Hand-over note: visit to a roof-solar installer group

They fit panels on house roofs, where shade often falls on one panel and not its neighbour. They want a microinverter for two panels: it takes the DC of both, gets the most from each on its own, and feeds 230 V, 50 Hz into the house. They expect to take 300,000 a year.

**Power.** 1000 VA out. Each panel works at about 38 V and 14 A, and reaches 60 V open-circuit on a cold morning. They ask for 96% peak efficiency.

**Place.** Outdoors under the panels, -40 to 65 °C, IP67. Full power in still air up to 45 °C.

**Fitting.** It hangs on two M8 bolts that slide in the mounting rail and are tightened to 9 N m. The fitter wants to hang it on loose bolts already in the rail. Room, with aerial but without leads: 340 x 250 mm, 42 mm deep. At most 3.2 kg, for one hand on a ladder. It must stand 150 N at the edge farthest from the rail, and an 80 N tug on any lead.

**Connections.**
- Each panel has two leads. One ends in a 4 mm pin in a bore of 8.1 x 23 mm with a mouth of 9.7 x 5 mm. The other ends in a barrel of 8.0 x 22.5 mm with a step of 9.2 x 4.5 mm, between two latch arms.
- The AC side plugs into a trunk cable. Its sockets will be made to suit our plug.
- Each unit reports to their gateway by 868 MHz radio.

**Safety.** IEC 62109-1, with reinforced insulation between panels and grid.

**Cost.** They compare us with a price that leaves 80 euros for making one unit, leads and plugs included.

The designer's answer:

## What the roof and the grid ask

Grid power pulses at 100 Hz between zero and twice its mean, while a panel must be loaded evenly. Each input therefore needs storage, and its converter must pass 1000 W at the crest for 500 W on average. I size the DC path for 16 A, above the 14 A asked, and the hanging flange for 200 N instead of 150 N.

Heat, water and insulation pull against each other: a sealed box has no airflow, and every watt must cross an insulator to reach the metal.

## Main choices

| Choice | Taken | Rejected, and why |
|---|---|---|
| Converter | Two flyback stages per panel, half a cycle apart | One stage per panel: twice the energy per pulse, at the same flux and proportions, needs a core 1.26 times larger each way. At 23.9 mm high instead of 19, it makes the unit 42.7 mm deep with the same gap under the cover, over the 42 allowed. Peaks double to 104 A |
| Body | Die-cast tray with a sheet cover | Extruded profile with end caps: two sealed joints, and a separate rail bracket. The 80 euro aim decides against it |
| Filling | Soft silicone potting | Air: a poor heat path, and moisture can condense on live copper |
| Rail fixing | Open, stepped slots | Closed holes: the bolts must be taken apart first |

## From 38 V to a half sine

Five 1800 uF, 80 V capacitors buffer each panel. The ripple is 528 W / (628/s x 9 mF x 38 V) = 2.5 V either side of the mean.

Each transformer has 4 : 21 turns on a 15 mm centre leg with a 1.5 mm gap, for about 3 uH.
- **Power:** ½ x 3 uH x (52 A)² x 130 kHz = 527 W at the crest, or 1054 W on average from four stages.
- **Flux at the 60 A limit:** 3 uH x 60 A / (4 x 177 mm²) = 0.25 T, below the 0.3 T I allow the ferrite.
- **Switch voltage:** 60 V + 358 V x 4/21 = 128 V, plus the leakage spike. I estimate 168 V in all, on 200 V switches.

A bridge of four 650 V MOSFETs turns every second half wave over.

## Panel copper against grid copper

The secondary is triple-insulated litz, unbroken from pin to pin, so the layers need no margins. Its pins stand 24 mm from the core's axis, clear of core and primary. The board keeps 6 mm of creepage between the sides. Polyester film insulates the cover's inside, and the floor wherever live legs stand over it.

## Getting 56 W out of a sealed tray

Switches, rectifiers and bridge lie under the board, 4 mm above the floor. Their 2.3 mm packages leave 1.7 mm, filled by 2 mm silicone pads. Six of the twelve board screws stand well inside the board's edge and keep it pressed on the pads. Under one switch a pad adds 1.7 mm / (3 W/m K x 103 mm²) = 5.5 K/W, or 8 K at 1.5 W.

The outer surface matters more. Twenty-one fins stand 4 mm below the floor. A tray just wide enough for the board has about 0.19 m² in all, and would stand 38 K over the air at 56 W. This one is 30 mm wider, which adds (2 x 180 + 42 x 4 + 2 x 29) mm x 30 mm = 0.018 m², or 9%; taller fins alone would only deepen channels too narrow for still air. I estimate a housing 38 K / 1.09 = 35 K over the air.

## Hanging on loose bolts

The flange runs on into a handle with two 9.5 mm slots. Each opens at the top edge and steps 8.5 mm sideways, so the unit hooks over its bolts before they are tightened.

At the bolts, 200 N x 206 mm = 41 N m bends a net width of 72 mm. Counting only the 5.5 mm web, that is 113 MPa; A380 yields near 160. The three cover screws in the handle are tapped through, so its back lies flat on the rail.

## Water at the rim and along the leads

A 2 mm silicone cord in a 1.5 mm groove is squeezed 25% when the cover stops on the rim. Fourteen M3 screws hold it, at most 78.5 mm apart.

Leads pass the walls in moulded-on reliefs with a flange outside and a barb inside. In each connector, a nut closes a collet onto jacket and seal. All four panel connectors share nut, collet, seal and clip, which saves tools. The aerial's wire helix stands wholly outside the metal wall.

## Pieces and how they are made

| Pieces | Material | Process, and what it asks |
|---|---|---|
| Housing | aluminium A380 | Die casting; draft, fins along the pull; rim, posts and earth points machined |
| Cover | aluminium 5052, 2 mm | Blanked and pierced; round corners |
| Films, fill patch, pads | polyester, filled silicone | Die cutting; webs of 3 mm |
| Board | FR4, four layers of 70 um | Etched; free circles at screws |
| Cores | MnZn ferrite | Pressed, fired, ground; no undercut |
| Bobbins | PPS-GF40 | Moulded round their pins |
| Bobbin pins | copper, tinned | Cut from wire |
| Windings, outer tape | copper litz, polyimide | Wound on the bobbin |
| Connector bodies, nuts, aerial sheath, brackets | PC V0 | Injection moulding; even walls, draft |
| Collets | PA6 | Injection moulding; slits open to the pull |
| Strain reliefs | TPU | Moulded on the leads |
| Gasket, seals, light plug | silicone | Rubber moulding |
| Terminals | copper, tinned | Stamping; legs two thicknesses wide |
| Core and contact clips | spring steel 301 | Stamping |
| Panel pins; tubes and AC contacts | copper; brass | Cold heading; no undercut |
| Aerial helix | phosphor bronze | Wire bending |

Bought: semiconductors, capacitors, screws, washers, O-rings, contact bands, cable and the breathing vent.

## Order of assembly

1. Wind the bobbins; fit cores and clips.
2. Solder the board and test it.
3. Press the light plug into the housing; lay film and pads; screw the board down.
4. Press the finished leads in by their reliefs, screw in the aerial, solder the leads and bond the earth.
5. Lay the gasket and screw on the cover.
6. Run the unit, pour 0.74 litres of potting through the 14 mm hole while air leaves by the 5 mm one, and close both with patches.
7. Test insulation and earth.

## Check against the brief

The new fuse and the clamps asked for below are not yet in the model that follows. Both hold up its release: the fuse for safety, the clamps for the heat.

| Target | Verdict |
|---|---|
| 1000 VA, 230 V | Met by calculation: the 60 A limit allows 1054 W x (60/52)² = 1403 W, and 1056 W is needed; to be tested |
| Most from each panel | Storage and stages are separate; tracking in part shade to be tested |
| 60 V, 14 A per panel | Met for the 80 V capacitors and the 4 mm² leads, sized for 16 A. To be tested for the 200 V switches: I estimate a peak of 189 V when the load is lost. Their breakdown voltage falls in the cold, so the clamps must hold that peak lower |
| 96% peak efficiency | **Missed**: about 95.4% at half power; 1000/1056 = 94.7% at full power. Active clamps must replace the snubbers and save 500 W/0.954 - 500 W/0.96 = 3.3 W at half power, at the cost of four more switches; to be measured, as the snubbers lose only about 12 W / 2 = 6 W there |
| Full power to 45 °C | **Missed**: power is cut from about 38 °C in still air. At 45 °C the same housing temperature leaves 28 K, or 56 W x 28/35 = 45 W. Without the snubbers' 12 W, 44 W remain, so the clamps may lose only 1 W in all, or the surface must grow again |
| -40 to 65 °C, IP67 | To be tested |
| 340 x 250 x 42 mm | Met: 332 x 221 x 38 mm over aerial, reliefs and screw heads |
| 3.2 kg | Not shown yet: 3.1 kg, calculated without the new fuse and clamps; to be weighed with them, and the casting lightened if it is over |
| Loose M8 bolts | Met: 9.5 mm slots. At 9 N m each bolt clamps with about 9 N m / (0.2 x 8 mm) = 5.6 kN; the pressure beside the slots has to be worked out |
| 150 N at the far edge | Shown only at the middle of the edge: 85 MPa, against 160. At a corner one side of the handle bears more, and the slots' ends raise the stress; both to be worked out before release, and tested |
| 80 N on a lead | To be tested |
| Panel connectors | Mating sizes met: 4 mm pin, bore 8.1 x 23 mm, mouth 9.7 x 5 mm; barrel 8.0 x 22.5 mm, step 9.2 x 4.5 mm. Latching to be tested |
| Trunk cable plug | Keyed, with the earth 2 mm ahead; fit to be tested with its socket |
| Reinforced insulation, IEC 62109-1 | To be tested |
| 868 MHz radio | Range to be tested |
| 300,000 a year | Formed pieces come from dies and moulds; capacity to be planned |
| 80 euros | Not costed; parts and work must be priced before release. The one-piece casting and shared connector parts serve it |

The snubbers are the main weak spot. They lose an estimated 12 W, and their diodes run near 130 °C in hot air. A heat test has to show whether the tray must grow as well. The fuse breaks only 1.5 kA; larger grid faults are left to the branch breaker. It can burst before that opens, so it must give way to one that breaks the highest fault current at the houses served; that figure has to be settled, and the fuse will take more room on the board. A potted unit can't be repaired, so it is exchanged whole.

design.py (build123d, millimetres) builds the pieces and their assembly, and ends with product, the parts list, where each made piece names the folder of its shop programs. Its other words: joins: how the copies of a body hold; flexible: thin and springy; order: each copy with the way it comes from, and how far; show: about six seconds of the product at work; stands: false if it is held, hung or bolted down; mounted: what a wall, door or bench holds; limbs: a latch, tab or flap that bends as part of its piece; yearly: how many are made in a year; spec: the ratings, loads, sizes and flows of such a product; tools: tool points with their payload; harnesses: wires and cables with their ends, holds and runs, cut to length; fills: oil, gas, sand, potting or vacuum in a vessel, not drawn. Part 1 of 2:

FILE: design.py
"""Two-input solar microinverter, 1000 VA: four flyback stages and an unfolding bridge, potted in a die-cast tray."""
from itertools import accumulate
from math import radians, tan

from build123d import *


# Housing and cover. Their frame: x right, y up, z out through the cover, z = 0 on the rim.
WIDTH, HEIGHT, CORNER, COVER_T, FLANGE_T = 291, 180, 14, 2, 4  # 30 wider than the board needs, to shed its heat
RIM, WALL, DRAFT = 11, 3, 2
DEPTH, FLOOR_T = 26.5, 2.5
FIN_COUNT, FIN_PITCH, FIN_Z, FIN_ROOT, FIN_TIP = 21, 6.9, -33, (289, 2.6), (274, 1.5)  # the fins run on across the back
GROOVE_IN, GROOVE_W, GROOVE_H, GASKET_D = 8.3, 2.6, 1.5, 2  # a round cord, squeezed 25%
SIDE_SCREWS = [(s * 141, y) for s in (-1, 1) for y in (-66, -24, 28.5, 76)]
FOOT_SCREWS, HANDLE_SCREWS = ([(x, s * 86) for x in (-78.5, 0, 78.5)] for s in (-1, 1))  # the handle's are tapped through, so that its back lies flat on the rail
COVER_SCREWS = SIDE_SCREWS + FOOT_SCREWS + HANDLE_SCREWS
SCREW_HOLE, BOSS_D, BOSS_H, WASHER_T = 3.4, 7.5, 11, 0.4
HANDLE_W, HANDLE_TOP, HANDLE_T, HANDLE_R, HANDLE_WEB, HANDLE_RIB = 208, 131, 7.5, 9, 5.5, 2.5  # bears 200 N at the far edge
GRIP_W, GRIP_H, GRIP_Y, GRIP_R = 98, 28, 105, 7
SLOT_W, SLOT_JOG, SLOT_X, SLOT_END, SLOT_Y = 9.5, 8.5, (-80, 71.5), 94, 116  # for M8 rail bolts
BOND, BOND_PAD = (0, 125), 12  # outer earth point, M4
FILL, FILL_D, FILL_PATCH, VENT, VENT_PATCH = (95, 64.5), 14, 25, (-126, -70.5), 15
VENT_D, FILM_T = 5, 0.25

# Ports in the side walls, and what passes through them
PORT_Z, PORT_BACK, PORT_DRAFT = -10, -21, 2
DC_Y, DC_PITCH, DC_CABLE, DC_PORT, DC_BOSS = -45.5, 8.5, 5.7, 10.5, 24
AC_Y, AC_CABLE, AC_PORT, AC_BOSS = 57, 9, 13.5, 23
PORT_WALL, SQUEEZE = 11.5, 0.4
RELIEF_STEM, RELIEF_BARB, RELIEF_NOSE = 11.9, 0.7, 2.5  # the stem is longer than the painted wall is thick
AERIAL_Y, AERIAL_L, AERIAL_D, AERIAL_TIP, AERIAL_BOSS = 10, 33, 11.5, 10, 21
AERIAL_THREAD, AERIAL_SPIGOT, AERIAL_BORE, AERIAL_COLLAR, AERIAL_GLAND = 10, 11, 5.2, (14, 1.5), (12.6, 0.8)  # M10 x 1
PORTS = [(-1, DC_Y, DC_BOSS, DC_PORT, DC_PITCH), (1, DC_Y, DC_BOSS, DC_PORT, DC_PITCH), (1, AC_Y, AC_BOSS, AC_PORT, 0),
         (1, AERIAL_Y, AERIAL_BOSS, AERIAL_THREAD - 1.4, 0)]  # side, y, boss, cored hole, pitch
HELIX_R, HELIX_WIRE, HELIX_PITCH, HELIX_TURNS, HELIX_Z = 2, 0.6, 2, 14, 1.5  # 868 MHz, all of it outside the wall

# Connectors. Their frame: z along the lead, z = 0 at the gland nut's seam.
PV_X, PV_PITCH, PV_D, PV_FLATS, PV_NUT, PV_THREAD, PV_SPIGOT, PV_SEAL = 231.5, 20, 18.8, 16.5, 18.5, 14, 11, 10.2
PLUG_BODY, PLUG_SHOULDER, BARREL_D, BARREL_L, STEP_D, STEP_L = 14, 18, 8, 22.5, 9.2, 4.5  # PV female
SOCKET_BODY, SOCKET_L, SLEEVE_D, MOUTH_D, MOUTH_L, BORE_D, BORE_L, PIN_D = 18, 30.5, 12, 9.7, 5, 8.1, 23, 4  # PV male
ARM_Y, ARM_T, ARM_W, ARM_TIP, ARM_L, BARB, CATCH, LATCH = 6.5, 1.6, 4, 2, 11.5, 0.6, 6, 4.7
WINDOW_Y, WINDOW_H, WINDOW_LEAD = 7.05, 2.3, 0.7
CONTACT_D, COLLAR_D, CRIMP_D, CRIMP_BORE, CRIMP_L, COLLAR_L = 5.4, 7.2, 4.6, 3, 7, 2.5
PIN_SEAT, PIN_L, TUBE_SEAT, TUBE_L, TUBE_DEPTH, TUBE_BORE = 5.5, 11.5, 14, 25.2, 9, 4.4
BAND_L, BAND_T, BAND_WAIST, CLIP_BORE, STAR_T, STAR_TIP, STAR_ROOT, STAR_HOLE = 8.8, 0.1, 3.75, 8.9, 0.25, 4.5, 3.65, DC_CABLE + 0.2
PV_RING, RING_Z, NUT_END, PV_SEAL_SEAT, AC_SEAL_SEAT = (7.5, 1.3), PLUG_SHOULDER + STEP_L / 2, 1.6, 6.5, 1
JAWS, JAW_SLIT, JAW_BITE, JAW_LAND, JAW_END = 6, 1, 0.3, 0.6, 0.4
AC_X, AC_NUT, AC_NUT_D, AC_THREAD, AC_SPIGOT, AC_SEAL = 220.5, 13, 20, 16, 6, 12
PV_GLAND, AC_GLAND = (PV_NUT, PV_THREAD, PV_SPIGOT, DC_CABLE), (AC_NUT, AC_THREAD, AC_SPIGOT, AC_CABLE)
SHELL_L, SHELL_NECK, SHELL_MOUTH, SHELL_R, SHELL_WALL, GRIP_RIBS = 46, (18.5, 18.5), (21, 35.5), 9, 3.1, range(14, 40, 5)
HEAD_L, HEAD, EAR_W, EAR_SPAN, EAR_GAP, PLATE_T = 15.5, (18, 26), 9, 36.5, 5.5, 3
MOUTH_WALL, END_WALL, DIRECTOR, AC_KEY, AC_KEY_AT = 2.2, 3, 0.4, (2.6, 1.5), (6.3, 3)
AC_PITCH, AC_PIN, AC_SHANK, AC_SEAT, EARTH_LEAD = 6.5, 2.5, 3.4, -3.5, 2
AC_SEATS = [(0, AC_PITCH, AC_SEAT), (0, 0, AC_SEAT + EARTH_LEAD), (0, -AC_PITCH, AC_SEAT)]  # live, earth, neutral: the earth makes first and breaks last

# Board and what it carries, in the housing's x and y
BOARD_W, BOARD_H, BOARD_T, BOARD_R, STANDOFF = 234, 154, 1.6, 3, 4
BOARD_Z = STANDOFF - DEPTH
STAGE_X, STAGE_Y = (-84, -41, 41, 84), 12
PAIR_X, EDGE_X, EDGE_Y, FILTER_Y = (STAGE_X[2] + STAGE_X[3]) / 2, 111, 69, 64.5
INNER_POSTS = [(s * PAIR_X, STAGE_Y + k * 19) for s in (-1, 1) for k in (-1, 1)] + [(0, -3.5), (0, FILTER_Y)]  # they press the board on the thermal pads
POSTS = [(s * EDGE_X, k * EDGE_Y) for s in (-1, 1) for k in (-1, 0, 1)] + INNER_POSTS
EARTH, EARTH_Z, EARTH_D, NOTCH = (111, 41.4), -15, 9, 13
SEATS = [(POSTS, BOSS_D, BOARD_Z), ([EARTH], EARTH_D, EARTH_Z)]  # places, across, top; like the outer earth point they are spot-faced and left bare
TAPPED, TAP_DRILL = [(SIDE_SCREWS + FOOT_SCREWS, 0, 3, 7), (HANDLE_SCREWS, 0, 3, HANDLE_T + 1), (POSTS, BOARD_Z, 3, 5.5),
                     ([EARTH], EARTH_Z, 4, 7.5), ([BOND], 0, 4, HANDLE_T + 1.5)], {3: 2.5, 4: 3.3}  # places, top, thread, depth
LIGHT, LIGHT_D = (0, -38), 3
CAP_D, CAP_L, CAP_PITCH, CAP_LEADS, CAP_WIRE, CAP_Y, CAP_BEND, BANK_X, BANK = 18, 40, 18.5, 7.5, 0.8, -31, 2.5, 51.5, 5  # pitch and saddles take the largest can; the longest leaves 3 over its vent
CAPS = [(s * (BANK_X + (k - BANK // 2) * CAP_PITCH), CAP_Y) for s in (-1, 1) for k in range(BANK)]
BRACKET_Y, BRACKET_W, BRACKET_T, BRACKET_LEG, BRACKET_WAIST = -57, 12, 1.4, BANK * CAP_PITCH / 2, 12
BRACKET_SLOT, BRACKET_SLOTS = (15, 2.4), [(s * BANK_X + k * (BRACKET_LEG + 0.3), BRACKET_Y) for s in (-1, 1) for k in (-1, 1)]
CAP_HOLE, PIN_HOLE, LUG_T = 1.1, 1.8, 0.8
TERMINAL_X, TERMINAL_W, TERMINAL_T, TERMINAL_LEGS, LEG_W, LEG_HOLE, LEAD_OUT = 106, 6.4, 0.8, 3.6, 1.6, 2, 3.4
TERMINALS = [(s * TERMINAL_X, DC_Y + k * DC_PITCH / 2) for s in (-1, 1) for k in (1, -1)]
AC_TERMINALS = [(95, 66.5), (95, 50.5)]  # live, neutral
SWITCH_Y, SWITCH_PITCH, DIODE_Y, BRIDGE_Y, BRIDGE_PITCH, PACK_H = -17.6, 11.5, 25, 42.5, 17, 2.3
SWITCHES = [(x + k * SWITCH_PITCH / 2, SWITCH_Y) for x in STAGE_X for k in (-1, 1)]
DIODES = [(x, DIODE_Y) for x in STAGE_X]
BRIDGE = [((k - 1.5) * BRIDGE_PITCH, BRIDGE_Y) for k in range(4)]
PAD_W, PAD_H, PAD_T = 27, 12, 2
PADS = [(x, y) for x in STAGE_X for y in (SWITCH_Y, DIODE_Y)] + [(s * BRIDGE_PITCH, BRIDGE_Y) for s in (-1, 1)]

# Flyback transformer, 4 : 21 turns, 3 uH, 130 kHz at most; z = 0 on the board
# The secondary is triple-insulated litz, unbroken from pin to pin: its jacket is the reinforced barrier, so the layers need no margins.
# The core counts as panel side; the secondary's pins, where the jacket ends, stand 7 mm or more from core and primary.
CORE_L, CORE_W, CORE_H, CORE_BACK, CORE_LEG, CORE_WINDOW, CORE_GAP, CORE_Z = 40, 25, 9.5, 3.4, 15, 35, 1.5, 0.6
PRIMARY_TURNS, PRIMARY_LITZ, SECONDARY_TURNS, TRIPLE_LITZ, TAPE = 4, 1.95, 21, 1.3, 0.05  # the wires over their insulation
BOBBIN_Z, COIL_Z, COIL_H, BOBBIN_TOP, BOBBIN_D, FOOT_H = CORE_Z + CORE_BACK, 5.5, 9.3, 15.7, 34.3, 4.1  # 0.5 and 0.7 under the window
TUBE_D, BARRIER_D, LEAD_H = 17.4, 34, TRIPLE_LITZ
# Three secondary layers of 7 turns in series, and between them two primary layers of 4 in parallel: 50 nH of leakage
LAYERS = list(accumulate([TUBE_D, *[2 * (wire + TAPE) for wire in (TRIPLE_LITZ, PRIMARY_LITZ, TRIPLE_LITZ, PRIMARY_LITZ, TRIPLE_LITZ)]]))
POST_X, POST_D, POST_L, PRIMARY_Y, SECONDARY_Y = 5, 1.5, 12, -20, 24
LEAD_WAYS = {PRIMARY_Y: 4.6, SECONDARY_Y: TRIPLE_LITZ}  # the pins' row, and the width of the ends that go to it
COIL_PINS = [(x, y) for y in LEAD_WAYS for x in (-POST_X, POST_X)]
CLIP_T, CLIP_W, CLIP_LEG, CLIP_R, CLIP_HOOK, CLIP_GRIP, CLIP_HOLE = 0.3, 10, 4.5, 1.8, 6, 0.1, 3
CLIP_WEB = 2 * (CORE_H - CLIP_GRIP - CLIP_R)

UP, DOWN = (Align.CENTER, Align.CENTER, Align.MIN), (Align.CENTER, Align.CENTER, Align.MAX)


def port(side, y, x=WIDTH / 2):
    """A frame on a port's axis: z points out of the side wall, y up."""
    return Pos(side * x, y, PORT_Z) * Rot(0, side * 90, 0)


def outline(inset):
    return RectangleRounded(WIDTH - 2 * inset, HEIGHT - 2 * inset, CORNER - inset)


def oval(d, pitch):
    return SlotCenterToCenter(pitch, d, rotation=90) if pitch else Circle(d / 2)


def turned(profile):
    """A solid of revolution about z, from (diameter, z) corners."""
    with BuildPart() as part:
        with BuildSketch(Plane.XZ):
            Polygon(*[(d / 2, z) for d, z in profile], align=None)
        revolve(axis=Axis.Z)
    return part.part


def rounded(corners):
    """An outline from (x, y, radius) corners."""
    with BuildSketch() as sketch:
        Polygon(*[(x, y) for x, y, _ in corners], align=None)
        for x, y, radius in corners:
            fillet(sketch.vertices().sort_by_distance((x, y))[0], radius)
    return sketch.sketch


def mirrored(half):
    return half + [(-x, y, radius) for x, y, radius in half[::-1]]


def make_casting():
    with BuildSketch() as handle:
        with Locations((0, HANDLE_TOP)):
            Rectangle(HANDLE_W, HANDLE_TOP - HEIGHT / 2 + RIM - 1, align=(Align.CENTER, Align.MAX))
        fillet(handle.vertices().group_by(Axis.Y)[-1], HANDLE_R)
    with BuildSketch() as openings:
        with Locations((0, GRIP_Y)):
            RectangleRounded(GRIP_W, GRIP_H, GRIP_R)
        for x in SLOT_X:
            with BuildSketch(mode=Mode.PRIVATE) as slot:
                left, right, low, high = x - SLOT_W / 2, x + SLOT_W / 2, SLOT_Y - SLOT_W / 2, SLOT_Y + SLOT_W / 2
                Polygon((left, SLOT_END), (right, SLOT_END), (right, low), (right + SLOT_JOG, low), (right + SLOT_JOG, HANDLE_TOP + 5),
                        (left + SLOT_JOG, HANDLE_TOP + 5), (left + SLOT_JOG, high), (left, high), align=None)
                fillet([v for v in slot.vertices() if v.Y == SLOT_END or (v.X, v.Y) in ((left, high), (right + SLOT_JOG, low))], 4.5)
                fillet([v for v in slot.vertices() if (v.X, v.Y) in ((right, low), (left + SLOT_JOG, high))], 1)
            add(slot.sketch)
    with BuildSketch() as recess:
        add(offset(handle.sketch, -HANDLE_RIB, mode=Mode.PRIVATE))
        for face in openings.faces():
            add(offset(face, HANDLE_RIB, mode=Mode.PRIVATE), mode=Mode.SUBTRACT)
        Rectangle(WIDTH, 2 * SLOT_END - 2, mode=Mode.SUBTRACT)
        with Locations(BOND):
            Rectangle(BOND_PAD, 2 * BOND_PAD, mode=Mode.SUBTRACT)
    with BuildPart() as fin:
        with BuildSketch(Plane.XY.offset(1 - FLANGE_T)):
            Rectangle(*FIN_ROOT)
        with BuildSketch(Plane.XY.offset(FIN_Z)):
            Rectangle(*FIN_TIP)
        loft()
    with BuildPart() as tub:
        with BuildSketch():
            outline(RIM - WALL)
        extrude(amount=-DEPTH - FLOOR_T, taper=DRAFT)
        fillet(tub.edges().group_by(Axis.Z)[0], 2)
    with BuildPart() as room:
        with BuildSketch():
            outline(RIM)
        extrude(amount=-DEPTH, taper=DRAFT)
        fillet(room.edges().group_by(Axis.Z)[0], 1.5)
    with BuildPart() as part:
        with GridLocations(0, FIN_PITCH, 1, FIN_COUNT):
            add(fin.part)
        add(tub.part)
        with BuildSketch():
            outline(0)
        extrude(amount=-FLANGE_T, taper=DRAFT)
        extrude(handle.sketch, -HANDLE_T, taper=DRAFT)
        for face in openings.faces():
            extrude(face, HANDLE_T, dir=(0, 0, -1), taper=-DRAFT, mode=Mode.SUBTRACT)
        for face in recess.faces():
            extrude(face, HANDLE_T - HANDLE_WEB, dir=(0, 0, -1), taper=3 * DRAFT, mode=Mode.SUBTRACT)
        with BuildSketch():
            for x, y in SIDE_SCREWS + FOOT_SCREWS:
                with Locations(Location((x, y), (0 if x > 0 else 180) if (x, y) in SIDE_SCREWS else -90)):
                    SlotCenterPoint((-BOSS_D / 3, 0), (0, 0), BOSS_D)
        extrude(amount=-BOSS_H, taper=DRAFT)
        for side, y, wide, *_ in PORTS:
            with BuildSketch(Plane(origin=(side * WIDTH / 2, y, 0), x_dir=(0, side, 0), z_dir=(side, 0, 0))) as boss:
                Trapezoid(wide, -PORT_BACK, 90 - DRAFT / 2, rotation=180, align=(Align.CENTER, Align.MIN))
                fillet(boss.vertices().group_by(Axis.Y)[0], 2)
            extrude(amount=-RIM - 2)
        with BuildSketch(Plane.XY.offset(-DEPTH)):  # metal behind the blind holes
            with Locations(*POSTS):
                Circle(BOSS_D / 2)
        extrude(amount=FIN_Z + DEPTH, taper=DRAFT)
        add(room.part, mode=Mode.SUBTRACT)
        for places, d, top in SEATS:
            with BuildSketch(Plane.XY.offset(top)):
                with Locations(*places):
                    Circle(d / 2)
            extrude(amount=-DEPTH - top, taper=-DRAFT * 1.5)
        with BuildPart(mode=Mode.SUBTRACT):
            for way, mode in ((1, Mode.ADD), (-1, Mode.SUBTRACT)):
                with BuildSketch():
                    outline(GROOVE_IN - way * GROOVE_W / 2)
                extrude(amount=-GROOVE_H, taper=way * 2 * DRAFT, mode=mode)
        for side, y, _, d, pitch in PORTS:
            with BuildSketch(port(side, y)):
                oval(d, pitch)
            extrude(amount=-PORT_WALL - 1, taper=PORT_DRAFT, mode=Mode.SUBTRACT)
        with Locations(port(1, AERIAL_Y)):
            Cylinder(AERIAL_GLAND[0] / 2, AERIAL_GLAND[1], align=DOWN, mode=Mode.SUBTRACT)
    return part.part


def make_housing():
    with BuildPart() as part:
        add(make_casting())
        for places, top, d, depth in TAPPED:
            core, run_out = TAP_DRILL[d], depth + d * 0.3
            with Locations(*[(x, y, top) for x, y in places]):
                add(turned([(0, 0), (d, 0), (d, -depth), (core, -depth), (core, -run_out), (0, -run_out - 0.3 * core)]), mode=Mode.SUBTRACT)
        with Locations(LIGHT):
            Cylinder(LIGHT_D / 2, DEPTH + FLOOR_T, align=DOWN, mode=Mode.SUBTRACT)
        with Locations(port(1, AERIAL_Y)):
            Cylinder(AERIAL_THREAD / 2, AERIAL_SPIGOT + 1, align=DOWN, mode=Mode.SUBTRACT)
    return part.part


def make_cover():
    with BuildPart() as part:
        with BuildSketch():
            outline(0)
        extrude(amount=COVER_T)
        with Locations(*COVER_SCREWS):
            Hole(SCREW_HOLE / 2)
        for place, d in ((FILL, FILL_D), (VENT, VENT_D)):  # potting goes in and air comes out
            with Locations(place):
                Hole(d / 2)
    return part.part


def make_gasket():
    path = outline(GROOVE_IN).wire()
    with BuildPart() as part:
        with BuildSketch(Plane(path @ 0, z_dir=path % 0)):
            Circle(GASKET_D / 2)
        sweep(path=path)
    return part.part


def make_patch(d):
    with BuildPart() as part:
        Cylinder(d / 2, FILM_T, align=UP)
    return part.part


FILM_OUTLINE = mirrored([(105, -BOARD_H / 2, 3), (105, -62, 2), (BOARD_W / 2, -62, 2), (BOARD_W / 2, -7, 2), (105, -7, 2), (105, BOARD_H / 2, 3)])
FILM_WINDOW, FILM_HOLE, FILM_HOLES = (PAD_W + 1, PAD_H + 1, 1), 9, INNER_POSTS + [LIGHT]


def make_floor_film():
    with BuildPart() as part:
        with BuildSketch():
            add(rounded(FILM_OUTLINE))
            with Locations(*PADS):
                RectangleRounded(*FILM_WINDOW, mode=Mode.SUBTRACT)
            with Locations(*FILM_HOLES):
                Circle(FILM_HOLE / 2, mode=Mode.SUBTRACT)
        extrude(amount=FILM_T)
    return part.part


def make_cover_film():
    with BuildPart() as part:
        with BuildSketch():
            RectangleRounded(BOARD_W, BOARD_H, BOARD_R)
            with Locations(FILL):  # the vent lies beyond the film's edge
                Circle(FILL_D / 2, mode=Mode.SUBTRACT)
        extrude(amount=FILM_T)
    return part.part


def make_thermal_pad():
    with BuildPart() as part:
        with BuildSketch():
            RectangleRounded(PAD_W, PAD_H, 1)
        extrude(amount=PAD_T)
    return part.part


def make_light_plug():  # pushed into the floor from inside; the lamps press on its head, which keeps the potting off them
    stem, head = LIGHT_D + SQUEEZE, STANDOFF - 0.5
    return turned([(0, -FLOOR_T - 1), (LIGHT_D - 0.8, -FLOOR_T - 1), (stem, -FLOOR_T), (stem, 0), (6, 0), (6, 1), (4.5, head), (0, head)])


def make_pan_screw(d, length):
    """ISO 7045 pan head screw with a cross recess."""
    head_d, head_h = {3: (5.6, 2.4), 4: (8, 3.1)}[d]
    with BuildPart() as part:
        Cylinder(head_d / 2, head_h, align=UP)
        fillet(part.edges().sort_by(Axis.Z)[-1], head_h / 2)
        Cylinder(d / 2, length, align=DOWN)
        with Locations((0, 0, head_h)), PolarLocations(0, 2, angular_range=180):
            Box(d, d / 5, head_h / 2, align=DOWN, mode=Mode.SUBTRACT)
    return part.part


def make_ring(bore, outside, height):
    with BuildPart() as part:
        Cylinder(outside / 2, height, align=UP)
        Hole(bore / 2)
    return part.part


def make_o_ring(bore, cord):
    with BuildPart() as part:
        Torus((bore + cord) / 2, cord / 2)
    return part.part


def make_board():
    with BuildPart() as part:
        with BuildSketch():
            RectangleRounded(BOARD_W, BOARD_H, BOARD_R)
            with Locations((EARTH[0] + NOTCH / 2, EARTH[1])):
                SlotOverall(2 * NOTCH, NOTCH, mode=Mode.SUBTRACT)
            with Locations(*BRACKET_SLOTS):
                SlotOverall(*BRACKET_SLOT, rotation=90, mode=Mode.SUBTRACT)
        extrude(amount=BOARD_T)
        with Locations(*POSTS):
            Hole(3.2 / 2)
        with Locations(*TERMINALS, *AC_TERMINALS), GridLocations(0, TERMINAL_LEGS, 1, 2):
            Hole(LEG_HOLE / 2)
        with Locations(*CAPS), GridLocations(CAP_LEADS, 0, 2, 1):
            Hole(CAP_HOLE / 2)
        with Locations(*[(x, STAGE_Y) for x in STAGE_X]), Locations(*COIL_PINS):
            Hole(PIN_HOLE / 2)
    return part.part


def make_rectifier():
    """TO-252 package about its footprint's origin, tab toward -y."""
    with BuildPart() as part:
        with Locations((0, -0.85)):
            Box(6.5, 6.2, PACK_H, align=UP)
        with Locations((0, -2.2)):
            Box(5.3, 5.4, 0.5, align=UP)
        with Locations((-2.28, 3.6), (2.28, 3.6)):
            Box(0.8, 3.4, 0.5, align=UP)
    return part.part


def make_mosfet():
    """TOLL package about its footprint's origin, tab toward +y."""
    with BuildPart() as part:
        Box(9.9, 10.4, PACK_H, align=UP)
        with Locations((0, 5.4)):
            Box(9.8, 1, 0.5, align=UP)
        with Locations((0, -5.3)), GridLocations(1.2, 0, 8, 1):
            Box(0.8, 1, 0.5, align=UP)
    return part.part


def make_capacitor():
    """A can lying on the board, its leads bent down through it at y = 0."""
    with BuildPart() as part:
        with BuildSketch(Plane.XZ.offset(CAP_BEND)):
            with Locations((0, CAP_D / 2)):
                Circle(CAP_D / 2)
        extrude(amount=CAP_L)
        fillet(part.edges().filter_by(GeomType.CIRCLE), 1)
        for x in (-CAP_LEADS / 2, CAP_LEADS / 2):
            with BuildLine() as lead:
                FilletPolyline((x, 0, -LEAD_OUT), (x, 0, CAP_D / 2), (x, -CAP_BEND - 1, CAP_D / 2), radius=1.5)
            with BuildSketch(Plane.XY.offset(-LEAD_OUT)):
                with Locations((x, 0)):
                    Circle(CAP_WIRE / 2)
            sweep(path=lead.line)
    return part.part


def make_capacitor_bracket():
    """A strap over one bank, with y up from the board; its legs snap through slots."""
    saddle = CAP_PITCH / 2
    with BuildPart() as part:
        with BuildSketch():
            with Locations((0, saddle)), GridLocations(CAP_PITCH, 0, BANK, 1):
                Circle(saddle + BRACKET_T)
            for wide, high in ((WIDTH, saddle), ((BANK - 1) * CAP_PITCH, BRACKET_WAIST)):
                with Locations((0, high)):
                    Rectangle(wide, CAP_D, align=(Align.CENTER, Align.MAX), mode=Mode.SUBTRACT)
            outer = BRACKET_LEG + BRACKET_T
            with BuildSketch(mode=Mode.PRIVATE) as leg:
                Polygon((BRACKET_LEG, -4.2), (outer - 0.4, -4.2), (outer + BARB, -BOARD_T - 0.8), (outer + BARB, -BOARD_T - 0.3), (outer, -BOARD_T - 0.3),
                        (outer, saddle), (BRACKET_LEG, saddle), align=None)
                mirror(about=Plane.YZ)
            add(leg.sketch)
            with Locations((0, saddle)), GridLocations(CAP_PITCH, 0, BANK, 1):
                Circle(saddle, mode=Mode.SUBTRACT)
        extrude(amount=BRACKET_W / 2, taper=1)
        mirror(about=Plane.XY)
    return part.part


TAB = -BOARD_Z - BOARD_T + PORT_Z  # height of the leads over the board
LEG_IN, LEG_OUT = (TERMINAL_LEGS - LEG_W) / 2, (TERMINAL_LEGS + LEG_W) / 2
TERMINAL_OUTLINE = mirrored([(LEG_IN, 0, 0.4), (LEG_IN, -LEAD_OUT, 0.4), (LEG_OUT, -LEAD_OUT, 0.4), (LEG_OUT, 0, 0.1), (TERMINAL_W / 2, 0, 0.3), (TERMINAL_W / 2, TAB + TERMINAL_W / 2, 2.5)])


def make_terminal():
    with BuildPart() as part:
        with BuildSketch():
            add(rounded(TERMINAL_OUTLINE))
            with Locations((0, TAB)):
                Circle(CRIMP_BORE / 2, mode=Mode.SUBTRACT)
        extrude(amount=TERMINAL_T)
    return part.part


def make_core_half():
    with BuildPart() as part:
        Box(CORE_L, CORE_W, CORE_H, align=UP)
        chamfer(part.edges().filter_by(Axis.Y).group_by(Axis.Z)[0], 1.3)
        with Locations((0, 0, CORE_BACK)):
            Box(CORE_W + 1, CORE_W, CORE_H, align=UP, mode=Mode.SUBTRACT)
            Cylinder(CORE_WINDOW / 2, CORE_H, align=UP, mode=Mode.SUBTRACT)
            Cylinder(CORE_LEG / 2, CORE_H - CORE_BACK - CORE_GAP / 2, align=UP)
        with BuildSketch(Plane.XZ):  # ramps that the clips hook over
            root = CORE_L / 2 - CLIP_R
            Polygon((root, 0), (root - 5.5, 5.5 * tan(radians(CLIP_HOOK))), (root - 6, 0), align=None)
            mirror(about=Plane.YZ)
        extrude(amount=CLIP_W / 2 + 0.5, both=True, mode=Mode.SUBTRACT)
    return part.part


def make_core_clip():
    """The web stands on x = 0; the legs hook toward -x, and are bent closer than the cores are high."""
    with BuildPart() as part:
        with BuildSketch(Plane.XZ):
            with BuildLine():
                web = Line((0, 0), (0, CLIP_WEB / 2))
                bend = JernArc(web @ 1, web % 1, CLIP_R, 90 + CLIP_HOOK)
                leg = PolarLine(bend @ 1, CLIP_LEG, 180 + CLIP_HOOK)
                tip = PolarLine(leg @ 1, CLIP_T, 90 + CLIP_HOOK)
                back = PolarLine(tip @ 1, CLIP_LEG, CLIP_HOOK)
                bend = JernArc(back @ 1, back % 1, CLIP_R + CLIP_T, -90 - CLIP_HOOK)
                Polyline(bend @ 1, (CLIP_T, 0), (0, 0))
            make_face()
            mirror(about=Plane.XZ)
        extrude(amount=CLIP_W / 2, both=True)
        Cylinder(CLIP_HOLE / 2, 1, rotation=(0, 90, 0), mode=Mode.SUBTRACT)
    return part.part


def lead_ways(y, bore, play=0):
    """Two strips from the winding out to the pins of one row."""
    with BuildSketch() as sketch:
        with Locations((0, y / 2)), GridLocations(2 * POST_X, 0, 2, 1):
            Rectangle(LEAD_WAYS[y] + play, abs(y))
        Circle(bore / 2, mode=Mode.SUBTRACT)
    return sketch.sketch


def lead_slots():
    return [lead_ways(y, TUBE_D, 0.4) for y in LEAD_WAYS]


def make_bobbin():
    with BuildPart() as part:
        add(turned([(CORE_LEG + 0.5, BOBBIN_Z), (BOBBIN_D, BOBBIN_Z), (BOBBIN_D, COIL_Z), (TUBE_D, COIL_Z), (TUBE_D, COIL_Z + COIL_H),
                    (BOBBIN_D, COIL_Z + COIL_H), (BOBBIN_D, BOBBIN_TOP), (CORE_LEG + 0.8, BOBBIN_TOP)]))
        with BuildSketch(Plane.XY.offset(BOBBIN_Z)):  # tongues that carry the feet
            with Locations((0, (PRIMARY_Y + SECONDARY_Y) / 2)):
                Rectangle(6, SECONDARY_Y - PRIMARY_Y + 2)
            Circle(TUBE_D / 2, mode=Mode.SUBTRACT)
        extrude(amount=COIL_Z - BOBBIN_Z)
        with BuildSketch():
            add(lead_slots())
        extrude(amount=COIL_Z, mode=Mode.SUBTRACT)
        with BuildSketch(Plane.XY.offset(FOOT_H)):
            with Locations((0, PRIMARY_Y), (0, SECONDARY_Y)):
                RectangleRounded(2 * POST_X + 5, 4, 1)
        extrude(amount=-FOOT_H, taper=1)
        with Locations(*COIL_PINS):
            Hole(POST_D / 2)
    return part.part


def make_bobbin_pin():
    with BuildPart() as part:
        Cylinder(POST_D / 2, POST_L, align=UP)
    return part.part


def make_winding(first, y):
    """The rooms that every second layer fills, and the ends, led out through the flange and wrapped round the pins."""
    with BuildSketch() as rooms:
        for bore, outside in reversed(list(zip(LAYERS[first::2], LAYERS[first + 1::2]))):
            Circle(outside / 2)
            Circle(bore / 2, mode=Mode.SUBTRACT)
    ends, under = lead_ways(y, LAYERS[first]), Plane.XY.offset(COIL_Z - LEAD_H - 0.1)
    with BuildPart() as part:
        with BuildSketch(under):
            add(ends)
            with Locations((0, y)), GridLocations(2 * POST_X, 0, 2, 1):
                Circle(POST_D / 2 + LEAD_H)
                Circle(POST_D / 2 + 0.02, mode=Mode.SUBTRACT)
        extrude(amount=LEAD_H)
        with BuildSketch(under):
            add(ends & rooms.sketch)
        extrude(amount=LEAD_H + 0.1)
        with BuildSketch(Plane.XY.offset(COIL_Z)):
            add(rooms.sketch)
        extrude(amount=COIL_H)
    return part.part


def make_primary():
    return make_winding(1, PRIMARY_Y)


def make_secondary():
    return make_winding(0, SECONDARY_Y)


def make_barrier():
    return make_ring(LAYERS[-1], BARRIER_D, COIL_H)


def make_relief(port_d, pitch, cable, flange, step):
    """Moulded onto its leads: a stem, tight in its port, between an outer flange and an inner barb; flange and step are (across, height)."""
    throat = port_d - 2 * PORT_WALL * tan(radians(PORT_DRAFT))
    with BuildPart() as part:
        for d, height in (flange, step):
            with BuildSketch():
                oval(d, pitch)
            extrude(amount=height, taper=5)
            fillet(part.faces().sort_by(Axis.Z)[-1].outer_wire().edges(), 1.5)
        with BuildSketch():
            oval(port_d + SQUEEZE, pitch)
        extrude(amount=-RELIEF_STEM, taper=PORT_DRAFT)
        with BuildSketch(Plane.XY.offset(-RELIEF_STEM)):
            oval(throat + 2 * RELIEF_BARB, pitch)
        extrude(amount=-RELIEF_NOSE, taper=20)
        with GridLocations(0, pitch, 1, 2 if pitch else 1):
            Hole(cable / 2)
    return part.part


def make_dc_relief():
    return make_relief(DC_PORT, DC_PITCH, DC_CABLE, (15.5, 4.5), (10.5, 7.5))


def make_ac_relief():
    return make_relief(AC_PORT, 0, AC_CABLE, (21.5, 6), (15, 10.5))


def make_aerial_sheath():
    with BuildPart() as part:
        Cone(AERIAL_D / 2, AERIAL_TIP / 2, AERIAL_L, align=UP)
        fillet(part.edges().sort_by(Axis.Z)[-1], 2.5)
        Cylinder(AERIAL_COLLAR[0] / 2, AERIAL_COLLAR[1], align=UP)
        Cylinder(AERIAL_THREAD / 2, AERIAL_SPIGOT, align=DOWN)
        with Locations((0, 0, -AERIAL_SPIGOT)):
            Cone(AERIAL_BORE / 2, HELIX_R + HELIX_WIRE / 2 - 0.1, AERIAL_SPIGOT + AERIAL_L - 2.5, align=UP, mode=Mode.SUBTRACT)
    return part.part


def make_aerial_helix():
    with BuildPart() as part:
        with BuildLine() as path:
            Helix(HELIX_PITCH, HELIX_PITCH * HELIX_TURNS, HELIX_R)
        with BuildSketch(Plane(path.line @ 0, z_dir=path.line % 0)):
            Circle(HELIX_WIRE / 2)
        sweep(path=path.line, is_frenet=True)
    return part.part


def gland_cone(length, thread, spigot, cable):
    """(diameter, z) at both ends of the cone in a gland nut."""
    return [(thread - 2, -spigot - 1), (cable + 1.6, NUT_END - length)]


def make_nut(d, length, thread, spigot, cable):
    """A gland nut; its cone closes the collet."""
    with BuildPart() as part:
        Cone(d / 2 - 0.2, d / 2, length, align=DOWN)
        chamfer(part.edges().sort_by(Axis.Z)[0], 2.8)
        with BuildSketch(Plane.XY.offset(-2.5)):
            with PolarLocations(d / 2 + 1.5, 8, 22.5):
                Circle(1.9)
        extrude(amount=2.5 - length, taper=-0.6, mode=Mode.SUBTRACT)
        add(turned([(0, 0), (thread, 0), (thread, -spigot - 1), *gland_cone(length, thread, spigot, cable), (cable + 0.6, NUT_END - length), (cable + 0.6, -length), (0, -length)]), mode=Mode.SUBTRACT)
    return part.part


def make_pv_nut():
    return make_nut(PV_D, *PV_GLAND)


def make_ac_nut():
    return make_nut(AC_NUT_D, *AC_GLAND)


def collet_bore(length, thread, spigot, cable):
    tip, bite = NUT_END - length + JAW_END, cable - 2 * JAW_BITE
    return turned([(0, -spigot), (thread - 4.1, -spigot), (thread - 4.2, -spigot - 0.6), (bite, tip + JAW_LAND), (bite, tip), (0, tip)])


def make_collet(length, thread, spigot, cable):
    """Stands on the spigot's end. The lead spreads its jaws; the nut's cone forces them back, onto the seal's nose and into the jacket."""
    root, tip = gland_cone(length, thread, spigot, cable)
    with BuildPart() as part:
        add(turned([(0, -spigot), (root[0], -spigot), root, tip, (0, tip[1])]))
        split(bisect_by=Plane.XY.offset(tip[1] + JAW_END))
        add(collet_bore(length, thread, spigot, cable), mode=Mode.SUBTRACT)
        with Locations((0, 0, root[1])), PolarLocations(0, JAWS // 2, angular_range=180):
            Box(thread, JAW_SLIT, length, align=DOWN, mode=Mode.SUBTRACT)
    return part.part


def make_pv_collet():
    return make_collet(*PV_GLAND)


def make_ac_collet():
    return make_collet(*AC_GLAND)


def make_seal(d, seat, length, _, spigot, cable):
    """Tight in the spigot and on the lead, with a nose that lies in the collet."""
    bore, nose = cable - SQUEEZE, NUT_END - length + 2.5
    return turned([(bore, -seat), (d + SQUEEZE, -seat), (d + SQUEEZE, -spigot), (cable + 1.6, nose), (bore, nose)])


def make_pv_seal():
    return make_seal(PV_SEAL, PV_SEAL_SEAT, *PV_GLAND)


def make_ac_seal():
    return make_seal(AC_SEAL, AC_SEAL_SEAT, *AC_GLAND)


def pv_body(length, seat):
    """What both PV connectors share: the grip, the threaded spigot, and the bore up to the contact's seat."""
    with BuildPart() as part:
        add(turned([(0, 0), (PV_D, 0), (PV_D, length - 0.4), (SLEEVE_D - 1, length), (0, length)]))
        Box(PV_FLATS, PV_D, length, align=UP, mode=Mode.INTERSECT)
        Cylinder(PV_THREAD / 2, PV_SPIGOT, align=DOWN)
        add(turned([(0, -PV_SPIGOT), (PV_SEAL + 0.2, -PV_SPIGOT), (PV_SEAL, -PV_SEAL_SEAT), (CLIP_BORE + 0.3, -PV_SEAL_SEAT), (CLIP_BORE, seat - COLLAR_L),
                    (COLLAR_D - 0.06, seat - COLLAR_L + 0.5), (COLLAR_D - 0.06, seat), (0, seat)]), mode=Mode.SUBTRACT)
    return part.part


def make_pv_plug():
    """PV female: a barrel with an O-ring, between two barbed arms."""
    step, tip = PLUG_SHOULDER + STEP_L, PLUG_SHOULDER + BARREL_L
    with BuildPart() as part:
        add(pv_body(PLUG_BODY, TUBE_SEAT))
        add(turned([(CONTACT_D + 0.3, TUBE_SEAT), (SLEEVE_D - 1, TUBE_SEAT), (SLEEVE_D - 1, PLUG_SHOULDER), (STEP_D, PLUG_SHOULDER), (STEP_D, RING_Z - 0.85), (PV_RING[0], RING_Z - 0.85),
                    (PV_RING[0], RING_Z + 0.85), (STEP_D, RING_Z + 0.85), (STEP_D, step), (BARREL_D, step), (BARREL_D, tip - 0.4), (BARREL_D - 0.8, tip),
                    (PIN_D + 0.9, tip), (PIN_D + 0.15, tip - 1.2), (CONTACT_D - 0.1, tip - 1.2)]))
        with BuildSketch(Plane.YZ):
            catch, end, outer = PLUG_SHOULDER + CATCH + 0.3, PLUG_SHOULDER + ARM_L, ARM_Y + ARM_T
            Polygon((ARM_Y, PLUG_BODY - 1), (outer + 1, PLUG_BODY - 1), (outer, PLUG_SHOULDER), (outer, catch), (outer + BARB, catch), (outer + BARB, catch + 1), (outer - 0.3, end),
                    (ARM_Y + 0.4, end), (ARM_Y + 0.25, catch), (ARM_Y, PLUG_SHOULDER), align=None)
            mirror(about=Plane.YZ)
        extrude(amount=ARM_W / 2, both=True)
        chamfer(part.edges().filter_by(Axis.Y).filter_by_position(Axis.Z, end, end), (ARM_W - ARM_TIP) / 2)  # the tips find the windows
    return part.part


def make_pv_socket():
    """PV male: a sleeve round the pin, and two bridges that the plug's barbs catch behind; arms that miss the windows butt on the flange."""
    with BuildPart() as part:
        add(pv_body(SOCKET_BODY, PIN_SEAT))
        with Locations((0, 0, SOCKET_L)):
            Cylinder(SLEEVE_D / 2, SOCKET_L - SOCKET_BODY + 1, align=DOWN)
        with BuildSketch(Plane.XY.offset(SOCKET_L)):
            RectangleRounded(ARM_W + 4, PV_D, 1.5)
        extrude(amount=-CATCH)
        add(turned([(0, SOCKET_L - CATCH), (SLEEVE_D, SOCKET_L - CATCH), (PV_FLATS, SOCKET_L - CATCH + 0.5), (PV_FLATS, SOCKET_L), (0, SOCKET_L)]))
        for side in (-1, 1):
            with BuildSketch(Plane.XZ.offset(side * WINDOW_Y)):
                half = ARM_W / 2 + 0.3
                Polygon((0, SOCKET_BODY), (half, SOCKET_BODY), (half, SOCKET_L - 2 * WINDOW_LEAD), (half + WINDOW_LEAD, SOCKET_L), (0, SOCKET_L), align=None)
                mirror(about=Plane.YZ)
            extrude(amount=WINDOW_H / 2, both=True, mode=Mode.SUBTRACT)
        floor = SOCKET_L - BORE_L
        add(turned([(0, PIN_SEAT), (PIN_D + 0.1, PIN_SEAT), (PIN_D + 0.1, floor), (BORE_D, floor), (BORE_D + 0.35, SOCKET_L - MOUTH_L), (MOUTH_D, SOCKET_L - MOUTH_L),
                    (MOUTH_D, SOCKET_L - 0.5), (MOUTH_D + 0.5, SOCKET_L), (0, SOCKET_L)]), mode=Mode.SUBTRACT)
        for side in (-1, 1):  # pockets that core the grip out
            with BuildSketch(Plane(origin=(side * 1.5, 0, SOCKET_BODY / 2), x_dir=(0, 0, 1), z_dir=(side, 0, 0))):
                with GridLocations(8, PV_D - 2, 2, 2):
                    RectangleRounded(6.4, 5.6, 0.8)
            extrude(amount=PV_D / 2, taper=-1, mode=Mode.SUBTRACT)
    return part.part


def contact_profile(d, length, bore=0):
    """(diameter, z) corners of a PV contact: crimp barrel, collar, and from z = 0 the pin or the tube."""
    front = [(d, length), (bore, length), (bore, length - TUBE_DEPTH), (0, length - TUBE_DEPTH)] if bore else [(d, length - 1), (d - 1.6, length), (0, length)]
    back = -COLLAR_L - CRIMP_L
    return [(0, -COLLAR_L), (CRIMP_BORE, -COLLAR_L), (CRIMP_BORE, back), (CRIMP_D, back), (CRIMP_D, -COLLAR_L), (COLLAR_D, -COLLAR_L), (COLLAR_D, 0), (d, 0), *front]


PV_PIN = contact_profile(PIN_D, PIN_L)
PV_TUBE = contact_profile(CONTACT_D - 0.2, TUBE_L, TUBE_BORE)
AC_CONTACT = [(0, -2), (2, -2), (2, -7), (AC_SHANK, -7), (AC_SHANK, 1.5), (4.6, 1.5), (4.6, 3), (AC_SHANK, 3), (AC_SHANK, 5), (AC_PIN, 5.5), (AC_PIN, 14.3), (1.3, 15), (0, 15)]


def make_pv_pin():
    return turned(PV_PIN)


def make_pv_tube():
    return turned(PV_TUBE)


def make_pv_band():
    """Ten louvres, bowed in closer than the pin is thick."""
    with BuildPart() as part:
        outside = [(TUBE_BORE, 0), (TUBE_BORE, 1), (BAND_WAIST + 2 * BAND_T, BAND_L / 2), (TUBE_BORE, BAND_L - 1), (TUBE_BORE, BAND_L)]
        add(turned(outside + [(d - 2 * BAND_T, z) for d, z in outside[::-1]]))
        with Locations((0, 0, BAND_L / 2)), PolarLocations(PIN_D / 2, 10):
            Box(1, 0.3, BAND_L - 2.4, mode=Mode.SUBTRACT)
    return part.part


STAR_OUTLINE = [(*[round(v, 3) for v in tuple(Vector(x, y).rotate(Axis.Z, a))[:2]], 0.15) for a in range(0, 360, 60) for x, y in ((STAR_ROOT, -1), (STAR_TIP, -1), (STAR_TIP, 1), (STAR_ROOT, 1))]


def make_pv_clip():
    """A toothed ring behind the contact's collar; it slides along the lead, its teeth lean back as it goes in, and bite the bore."""
    with BuildPart() as part:
        with BuildSketch():
            add(rounded(STAR_OUTLINE))
            Circle(STAR_HOLE / 2, mode=Mode.SUBTRACT)
        extrude(amount=STAR_T)
    return part.part


def make_ac_contact():
    return turned(AC_CONTACT)


def flare(inset, start=0):
    """The AC plug's grip, from its round neck to its flat mouth."""
    with BuildPart() as part:
        for z, (thick, high) in ((0, SHELL_NECK), (SHELL_L, SHELL_MOUTH)):
            with BuildSketch(Plane.XY.offset(z)):
                RectangleRounded(thick - 2 * inset, high - 2 * inset, SHELL_R - inset)
        loft()
        if start:
            split(bisect_by=Plane.XY.offset(start))
    return part.part


def make_ac_shell():
    with BuildPart() as part:
        add(flare(0))
        for z in GRIP_RIBS:
            with Locations((0, 0, z)):
                Box(2 * SHELL_MOUTH[0], 8 + z * 0.45, 1.4, mode=Mode.SUBTRACT)
        add(flare(0.6))
        add(flare(SHELL_WALL, END_WALL), mode=Mode.SUBTRACT)
        add(flare(MOUTH_WALL, SHELL_L - PLATE_T), mode=Mode.SUBTRACT)  # leaves a ledge for the weld
        Cylinder(AC_THREAD / 2, AC_SPIGOT, align=DOWN)
        add(turned([(0, -AC_SPIGOT), (AC_SEAL + 0.1, -AC_SPIGOT), (AC_SEAL, -AC_SEAL_SEAT), (AC_CABLE + 0.8, -AC_SEAL_SEAT), (AC_CABLE + 0.8, END_WALL), (0, END_WALL)]), mode=Mode.SUBTRACT)
    return part.part


def make_ac_insert():
    """z = 0 under the head: a plate in the shell's mouth, the keyed shroud round three contacts, and two latch pockets."""
    with BuildPart() as part:
        with Locations((0, 0, -SHELL_L)):
            add(flare(MOUTH_WALL + 0.05, SHELL_L - PLATE_T))
        rim = part.faces().sort_by(Axis.Z)[0].bounding_box().size
        with BuildSketch(Plane.XY.offset(-PLATE_T)):  # an energy director all round, drawn standing on the ledge before the horn melts it down
            for inset, mode in ((0.05, Mode.ADD), (0.8, Mode.SUBTRACT)):
                RectangleRounded(rim.X - 2 * inset, rim.Y - 2 * inset, SHELL_R - MOUTH_WALL - inset, mode=mode)
        extrude(amount=-DIRECTOR, taper=30)
        with BuildSketch(Plane.XY.offset(-PLATE_T)):  # walls between the solder cups
            with GridLocations(0, AC_PITCH, 1, 2):
                Rectangle(8, 1.4)
        extrude(amount=-7.5, taper=1)
        with BuildSketch():
            RectangleRounded(*HEAD, HEAD[0] / 2 - 1.5)
        extrude(amount=HEAD_L, taper=1)
        with BuildSketch():
            RectangleRounded(EAR_W, EAR_SPAN, 2.5)
        extrude(amount=HEAD_L, taper=1)
        with GridLocations(0, SHELL_MOUTH[1] - 2 * MOUTH_WALL - 0.1 + EAR_W, 1, 2):
            Box(2 * EAR_W, EAR_W, EAR_GAP, align=UP, mode=Mode.SUBTRACT)
        with BuildSketch(Plane.XY.offset(HEAD_L)):
            RectangleRounded(HEAD[0] - 4, HEAD[1] - 3.6, HEAD[0] / 2 - 3.5)
            with GridLocations(0, EAR_SPAN - 7, 1, 2):
                RectangleRounded(EAR_W - 4, 3.4, 0.8)
        extrude(amount=-HEAD_L, taper=1, mode=Mode.SUBTRACT)
        with BuildSketch():
            SlotCenterToCenter(2 * AC_PITCH, 6.8, rotation=90)
            with Locations(AC_KEY_AT):  # a rib off both centre lines, so that it mates one way only
                Rectangle(*AC_KEY)
        extrude(amount=HEAD_L - 1.5, taper=0.6)
        with Locations(*AC_SEATS):
            add([turned([(0, 5), (4.1, 5), (4.4, HEAD_L - AC_SEAT), (0, HEAD_L - AC_SEAT)]), make_ac_contact()], mode=Mode.SUBTRACT)
    return part.part

BODY = Location((0, COVER_T, HEIGHT / 2), (90, 0, 0))
FLOOR, UNDER, OVER = (BODY * Pos(0, 0, z) for z in (-DEPTH, BOARD_Z, BOARD_Z + BOARD_T))
STAGES = [OVER * Pos(x, STAGE_Y) for x in STAGE_X]
AERIAL, AC_PLUG = BODY * port(1, AERIAL_Y), BODY * port(1, AC_Y, AC_X)
SOCKETS, PLUGS = ([BODY * port(s, DC_Y + k * PV_PITCH / 2, PV_X) for s in (-1, 1)] for k in (1, -1))
AC_INSERT, FLIP = AC_PLUG * Pos(0, 0, SHELL_L + DIRECTOR), Rot(0, 180, 0)

if __name__ == "__main__":
    screw, short_screw, mosfet, cap, core, clip = make_pan_screw(3, 8), make_pan_screw(3, 6), make_mosfet(), make_capacitor(), make_core_half(), make_core_clip()
    pad, bracket, terminal, bobbin, pin = make_thermal_pad(), make_capacitor_bracket(), make_terminal(), make_bobbin(), make_bobbin_pin()
    primary, barrier, secondary, relief = make_primary(), make_barrier(), make_secondary(), make_dc_relief()
    socket, plug, nut, seal, contact = make_pv_socket(), make_pv_plug(), make_pv_nut(), make_pv_seal(), make_ac_contact()
    assembly = Compound(children=[
        BODY * make_housing(),  # Housing-1
        BODY * make_cover(),  # Cover-1
        *[BODY * Pos(x, y, COVER_T) * make_ring(3.2, 6, WASHER_T) for x, y in COVER_SCREWS],  # Cover washer
        *[BODY * Pos(x, y, COVER_T + WASHER_T) * screw for x, y in COVER_SCREWS],  # Cover screw
        BODY * Pos(0, 0, GASKET_D / 2 - GROOVE_H) * make_gasket(),  # Gasket-1
        BODY * Pos(*FILL, COVER_T) * make_patch(FILL_PATCH),  # Fill patch-1
        BODY * Pos(*VENT, COVER_T) * make_patch(VENT_PATCH),  # Vent patch-1
        BODY * Pos(0, 0, -FILM_T) * make_cover_film(),  # Cover film-1
        FLOOR * make_floor_film(),  # Floor film-1
        *[FLOOR * Pos(x, y) * pad for x, y in PADS],  # Thermal pad
        FLOOR * Pos(*LIGHT) * make_light_plug(),  # Light plug-1
        UNDER * make_board(),  # Board-1
        *[OVER * Pos(x, y) * short_screw for x, y in POSTS],  # Board screw
        BODY * Pos(*EARTH, EARTH_Z + LUG_T) * make_ring(4.1, 7.6, 0.9),  # Earth washer-1
        BODY * Pos(*EARTH, EARTH_Z + LUG_T + 0.9) * make_pan_screw(4, 8),  # Earth screw-1
        *[UNDER * Pos(x, y) * FLIP * mosfet for x, y in SWITCHES],  # Switch MOSFET
        *[UNDER * Pos(x, y) * FLIP * make_rectifier() for x, y in DIODES],  # Rectifier
        *[UNDER * Pos(x, y) * FLIP * mosfet for x, y in BRIDGE],  # Bridge MOSFET
        *[OVER * Pos(x, y) * cap for x, y in CAPS],  # Capacitor
        *[OVER * Pos(s * BANK_X, BRACKET_Y) * Rot(90, 0, 0) * bracket for s in (-1, 1)],  # Capacitor bracket
        *[OVER * Pos(x - TERMINAL_T / 2, y) * Rot(90, 90, 0) * terminal for x, y in TERMINALS + AC_TERMINALS],  # Terminal
        *[stage * bobbin for stage in STAGES],  # Bobbin
        *[stage * Pos(x, y, -LEAD_OUT) * pin for stage in STAGES for x, y in COIL_PINS],  # Bobbin pin
        *[stage * secondary for stage in STAGES],  # Secondary
        *[stage * Pos(0, 0, COIL_Z) * barrier for stage in STAGES],  # Barrier
        *[stage * primary for stage in STAGES],  # Primary
        *[stage * Pos(0, 0, CORE_Z + CORE_H) * Rot(0, a, 0) * Pos(0, 0, -CORE_H) * core for stage in STAGES for a in (0, 180)],  # Core half
        *[stage * Rot(0, 0, a) * Pos(CORE_L / 2, 0, CORE_Z + CORE_H) * clip for stage in STAGES for a in (0, 180)],  # Core clip
        *[BODY * port(s, DC_Y) * relief for s in (-1, 1)],  # DC strain relief
        BODY * port(1, AC_Y) * make_ac_relief(),  # AC strain relief-1
        AERIAL * make_aerial_sheath(),  # Aerial sheath-1
        AERIAL * Pos(0, 0, HELIX_Z) * make_aerial_helix(),  # Aerial helix-1
        AERIAL * Pos(0, 0, -AERIAL_GLAND[1] / 2) * make_o_ring(AERIAL_THREAD, 1),  # Aerial O-ring-1
        *[place * socket for place in SOCKETS],  # PV socket
        *[place * plug for place in PLUGS],  # PV plug
        *[place * Pos(0, 0, PIN_SEAT) * make_pv_pin() for place in SOCKETS],  # PV pin
        *[place * Pos(0, 0, TUBE_SEAT) * make_pv_tube() for place in PLUGS],  # PV tube
        *[place * Pos(0, 0, TUBE_SEAT + TUBE_L - TUBE_DEPTH) * make_pv_band() for place in PLUGS],  # PV band
        *[place * Pos(0, 0, seat - COLLAR_L - STAR_T) * make_pv_clip() for places, seat in ((SOCKETS, PIN_SEAT), (PLUGS, TUBE_SEAT)) for place in places],  # PV clip
        *[place * Pos(0, 0, RING_Z) * make_o_ring(*PV_RING) for place in PLUGS],  # PV O-ring
        *[place * seal for place in SOCKETS + PLUGS],  # PV seal
        *[place * make_pv_collet() for place in SOCKETS + PLUGS],  # PV collet
        *[place * nut for place in SOCKETS + PLUGS],  # PV nut
        AC_PLUG * make_ac_shell(),  # AC plug shell-1
        AC_INSERT * make_ac_insert(),  # AC plug insert-1
        *[AC_INSERT * Pos(*seat) * contact for seat in AC_SEATS],  # AC contact
        AC_PLUG * make_ac_seal(),  # AC seal-1
        AC_PLUG * make_ac_collet(),  # AC collet-1
        AC_PLUG * make_ac_nut(),  # AC nut-1
    ])


def at(place, x=0, y=0, z=0):
    return [round(v, 3) for v in (place * Pos(x, y, z)).position]


def each(name, first, last):
    return [f"{name}-{k}" for k in range(first, last + 1)]


def put(copies, way, travel):
    return {"put": [copies] if isinstance(copies, str) else copies, "from": way, "travel": travel}


def made(name, material, finish, **more):
    return {name: {"folder": name.lower().replace(" ", "_"), "material": material, "finish": finish, **more}}


def thread(male, d, pitch, length):
    return [{"male": male, "d": d, "pitch": pitch, "from": [0, 0, 0], "to": [0, 0, -length]}]


FRONT, BACK, LEFT, RIGHT = [0, -1, 0], [0, 1, 0], [-1, 0, 0], [1, 0, 0]
BLACK, RUBBER = "#1d1d1d plastic", "#1a1a1a rubber"
# The four DC leads: connector, contact, terminal, strain relief, the way out, and the frames of connector and port
DC_LEADS = [(f"PV {body}-{n}", f"PV {contact}-{n}", seat, f"Terminal-{2 * n - (k > 0)}", f"DC strain relief-{n}", way, places[n - 1], BODY * port(way[0], DC_Y + k * DC_PITCH / 2), f"PV{n}{pole}")
            for body, contact, seat, places, k, pole in (("socket", "pin", PIN_SEAT, SOCKETS, 1, "+"), ("plug", "tube", TUBE_SEAT, PLUGS, -1, "-")) for n, way in ((1, LEFT), (2, RIGHT))]
joins, order, harnesses = [], [], []
for n in range(1, 5):
    bobbin_n, pins, cores, clips = f"Bobbin-{n}", each("Bobbin pin", 4 * n - 3, 4 * n), each("Core half", 2 * n - 1, 2 * n), each("Core clip", 2 * n - 1, 2 * n)
    coils = [f"Secondary-{n}", f"Primary-{n}", f"Barrier-{n}"]  # primary and secondary are wound layer about
    joins += [[p, other, how] for p in pins for other, how in ((bobbin_n, "overmould"), ("Board-1", "solder"))]
    joins += [[coils[1 - k // 2], p, "solder"] for k, p in enumerate(pins)]
    joins += [[a, b, "glue"] for a, b in (*[(coils[0], c) for c in (bobbin_n, *coils[1:])], cores, (bobbin_n, cores[0]))]  # varnish and core cement
    joins += [[c, half, "snap"] for c in clips for half in cores]
    # The bobbin is not pushed on: it is moulded round its pins
    order.append({"group": f"transformer {n}", "steps": [{"put": pins}, put(bobbin_n, BACK, 15), *[{"put": [c], "in_place": "wound"} for c in coils],
                                                         put(cores[0], BACK, 15), put(cores[1], FRONT, 15), put(clips[0], RIGHT, 10), put(clips[1], LEFT, 10)]})
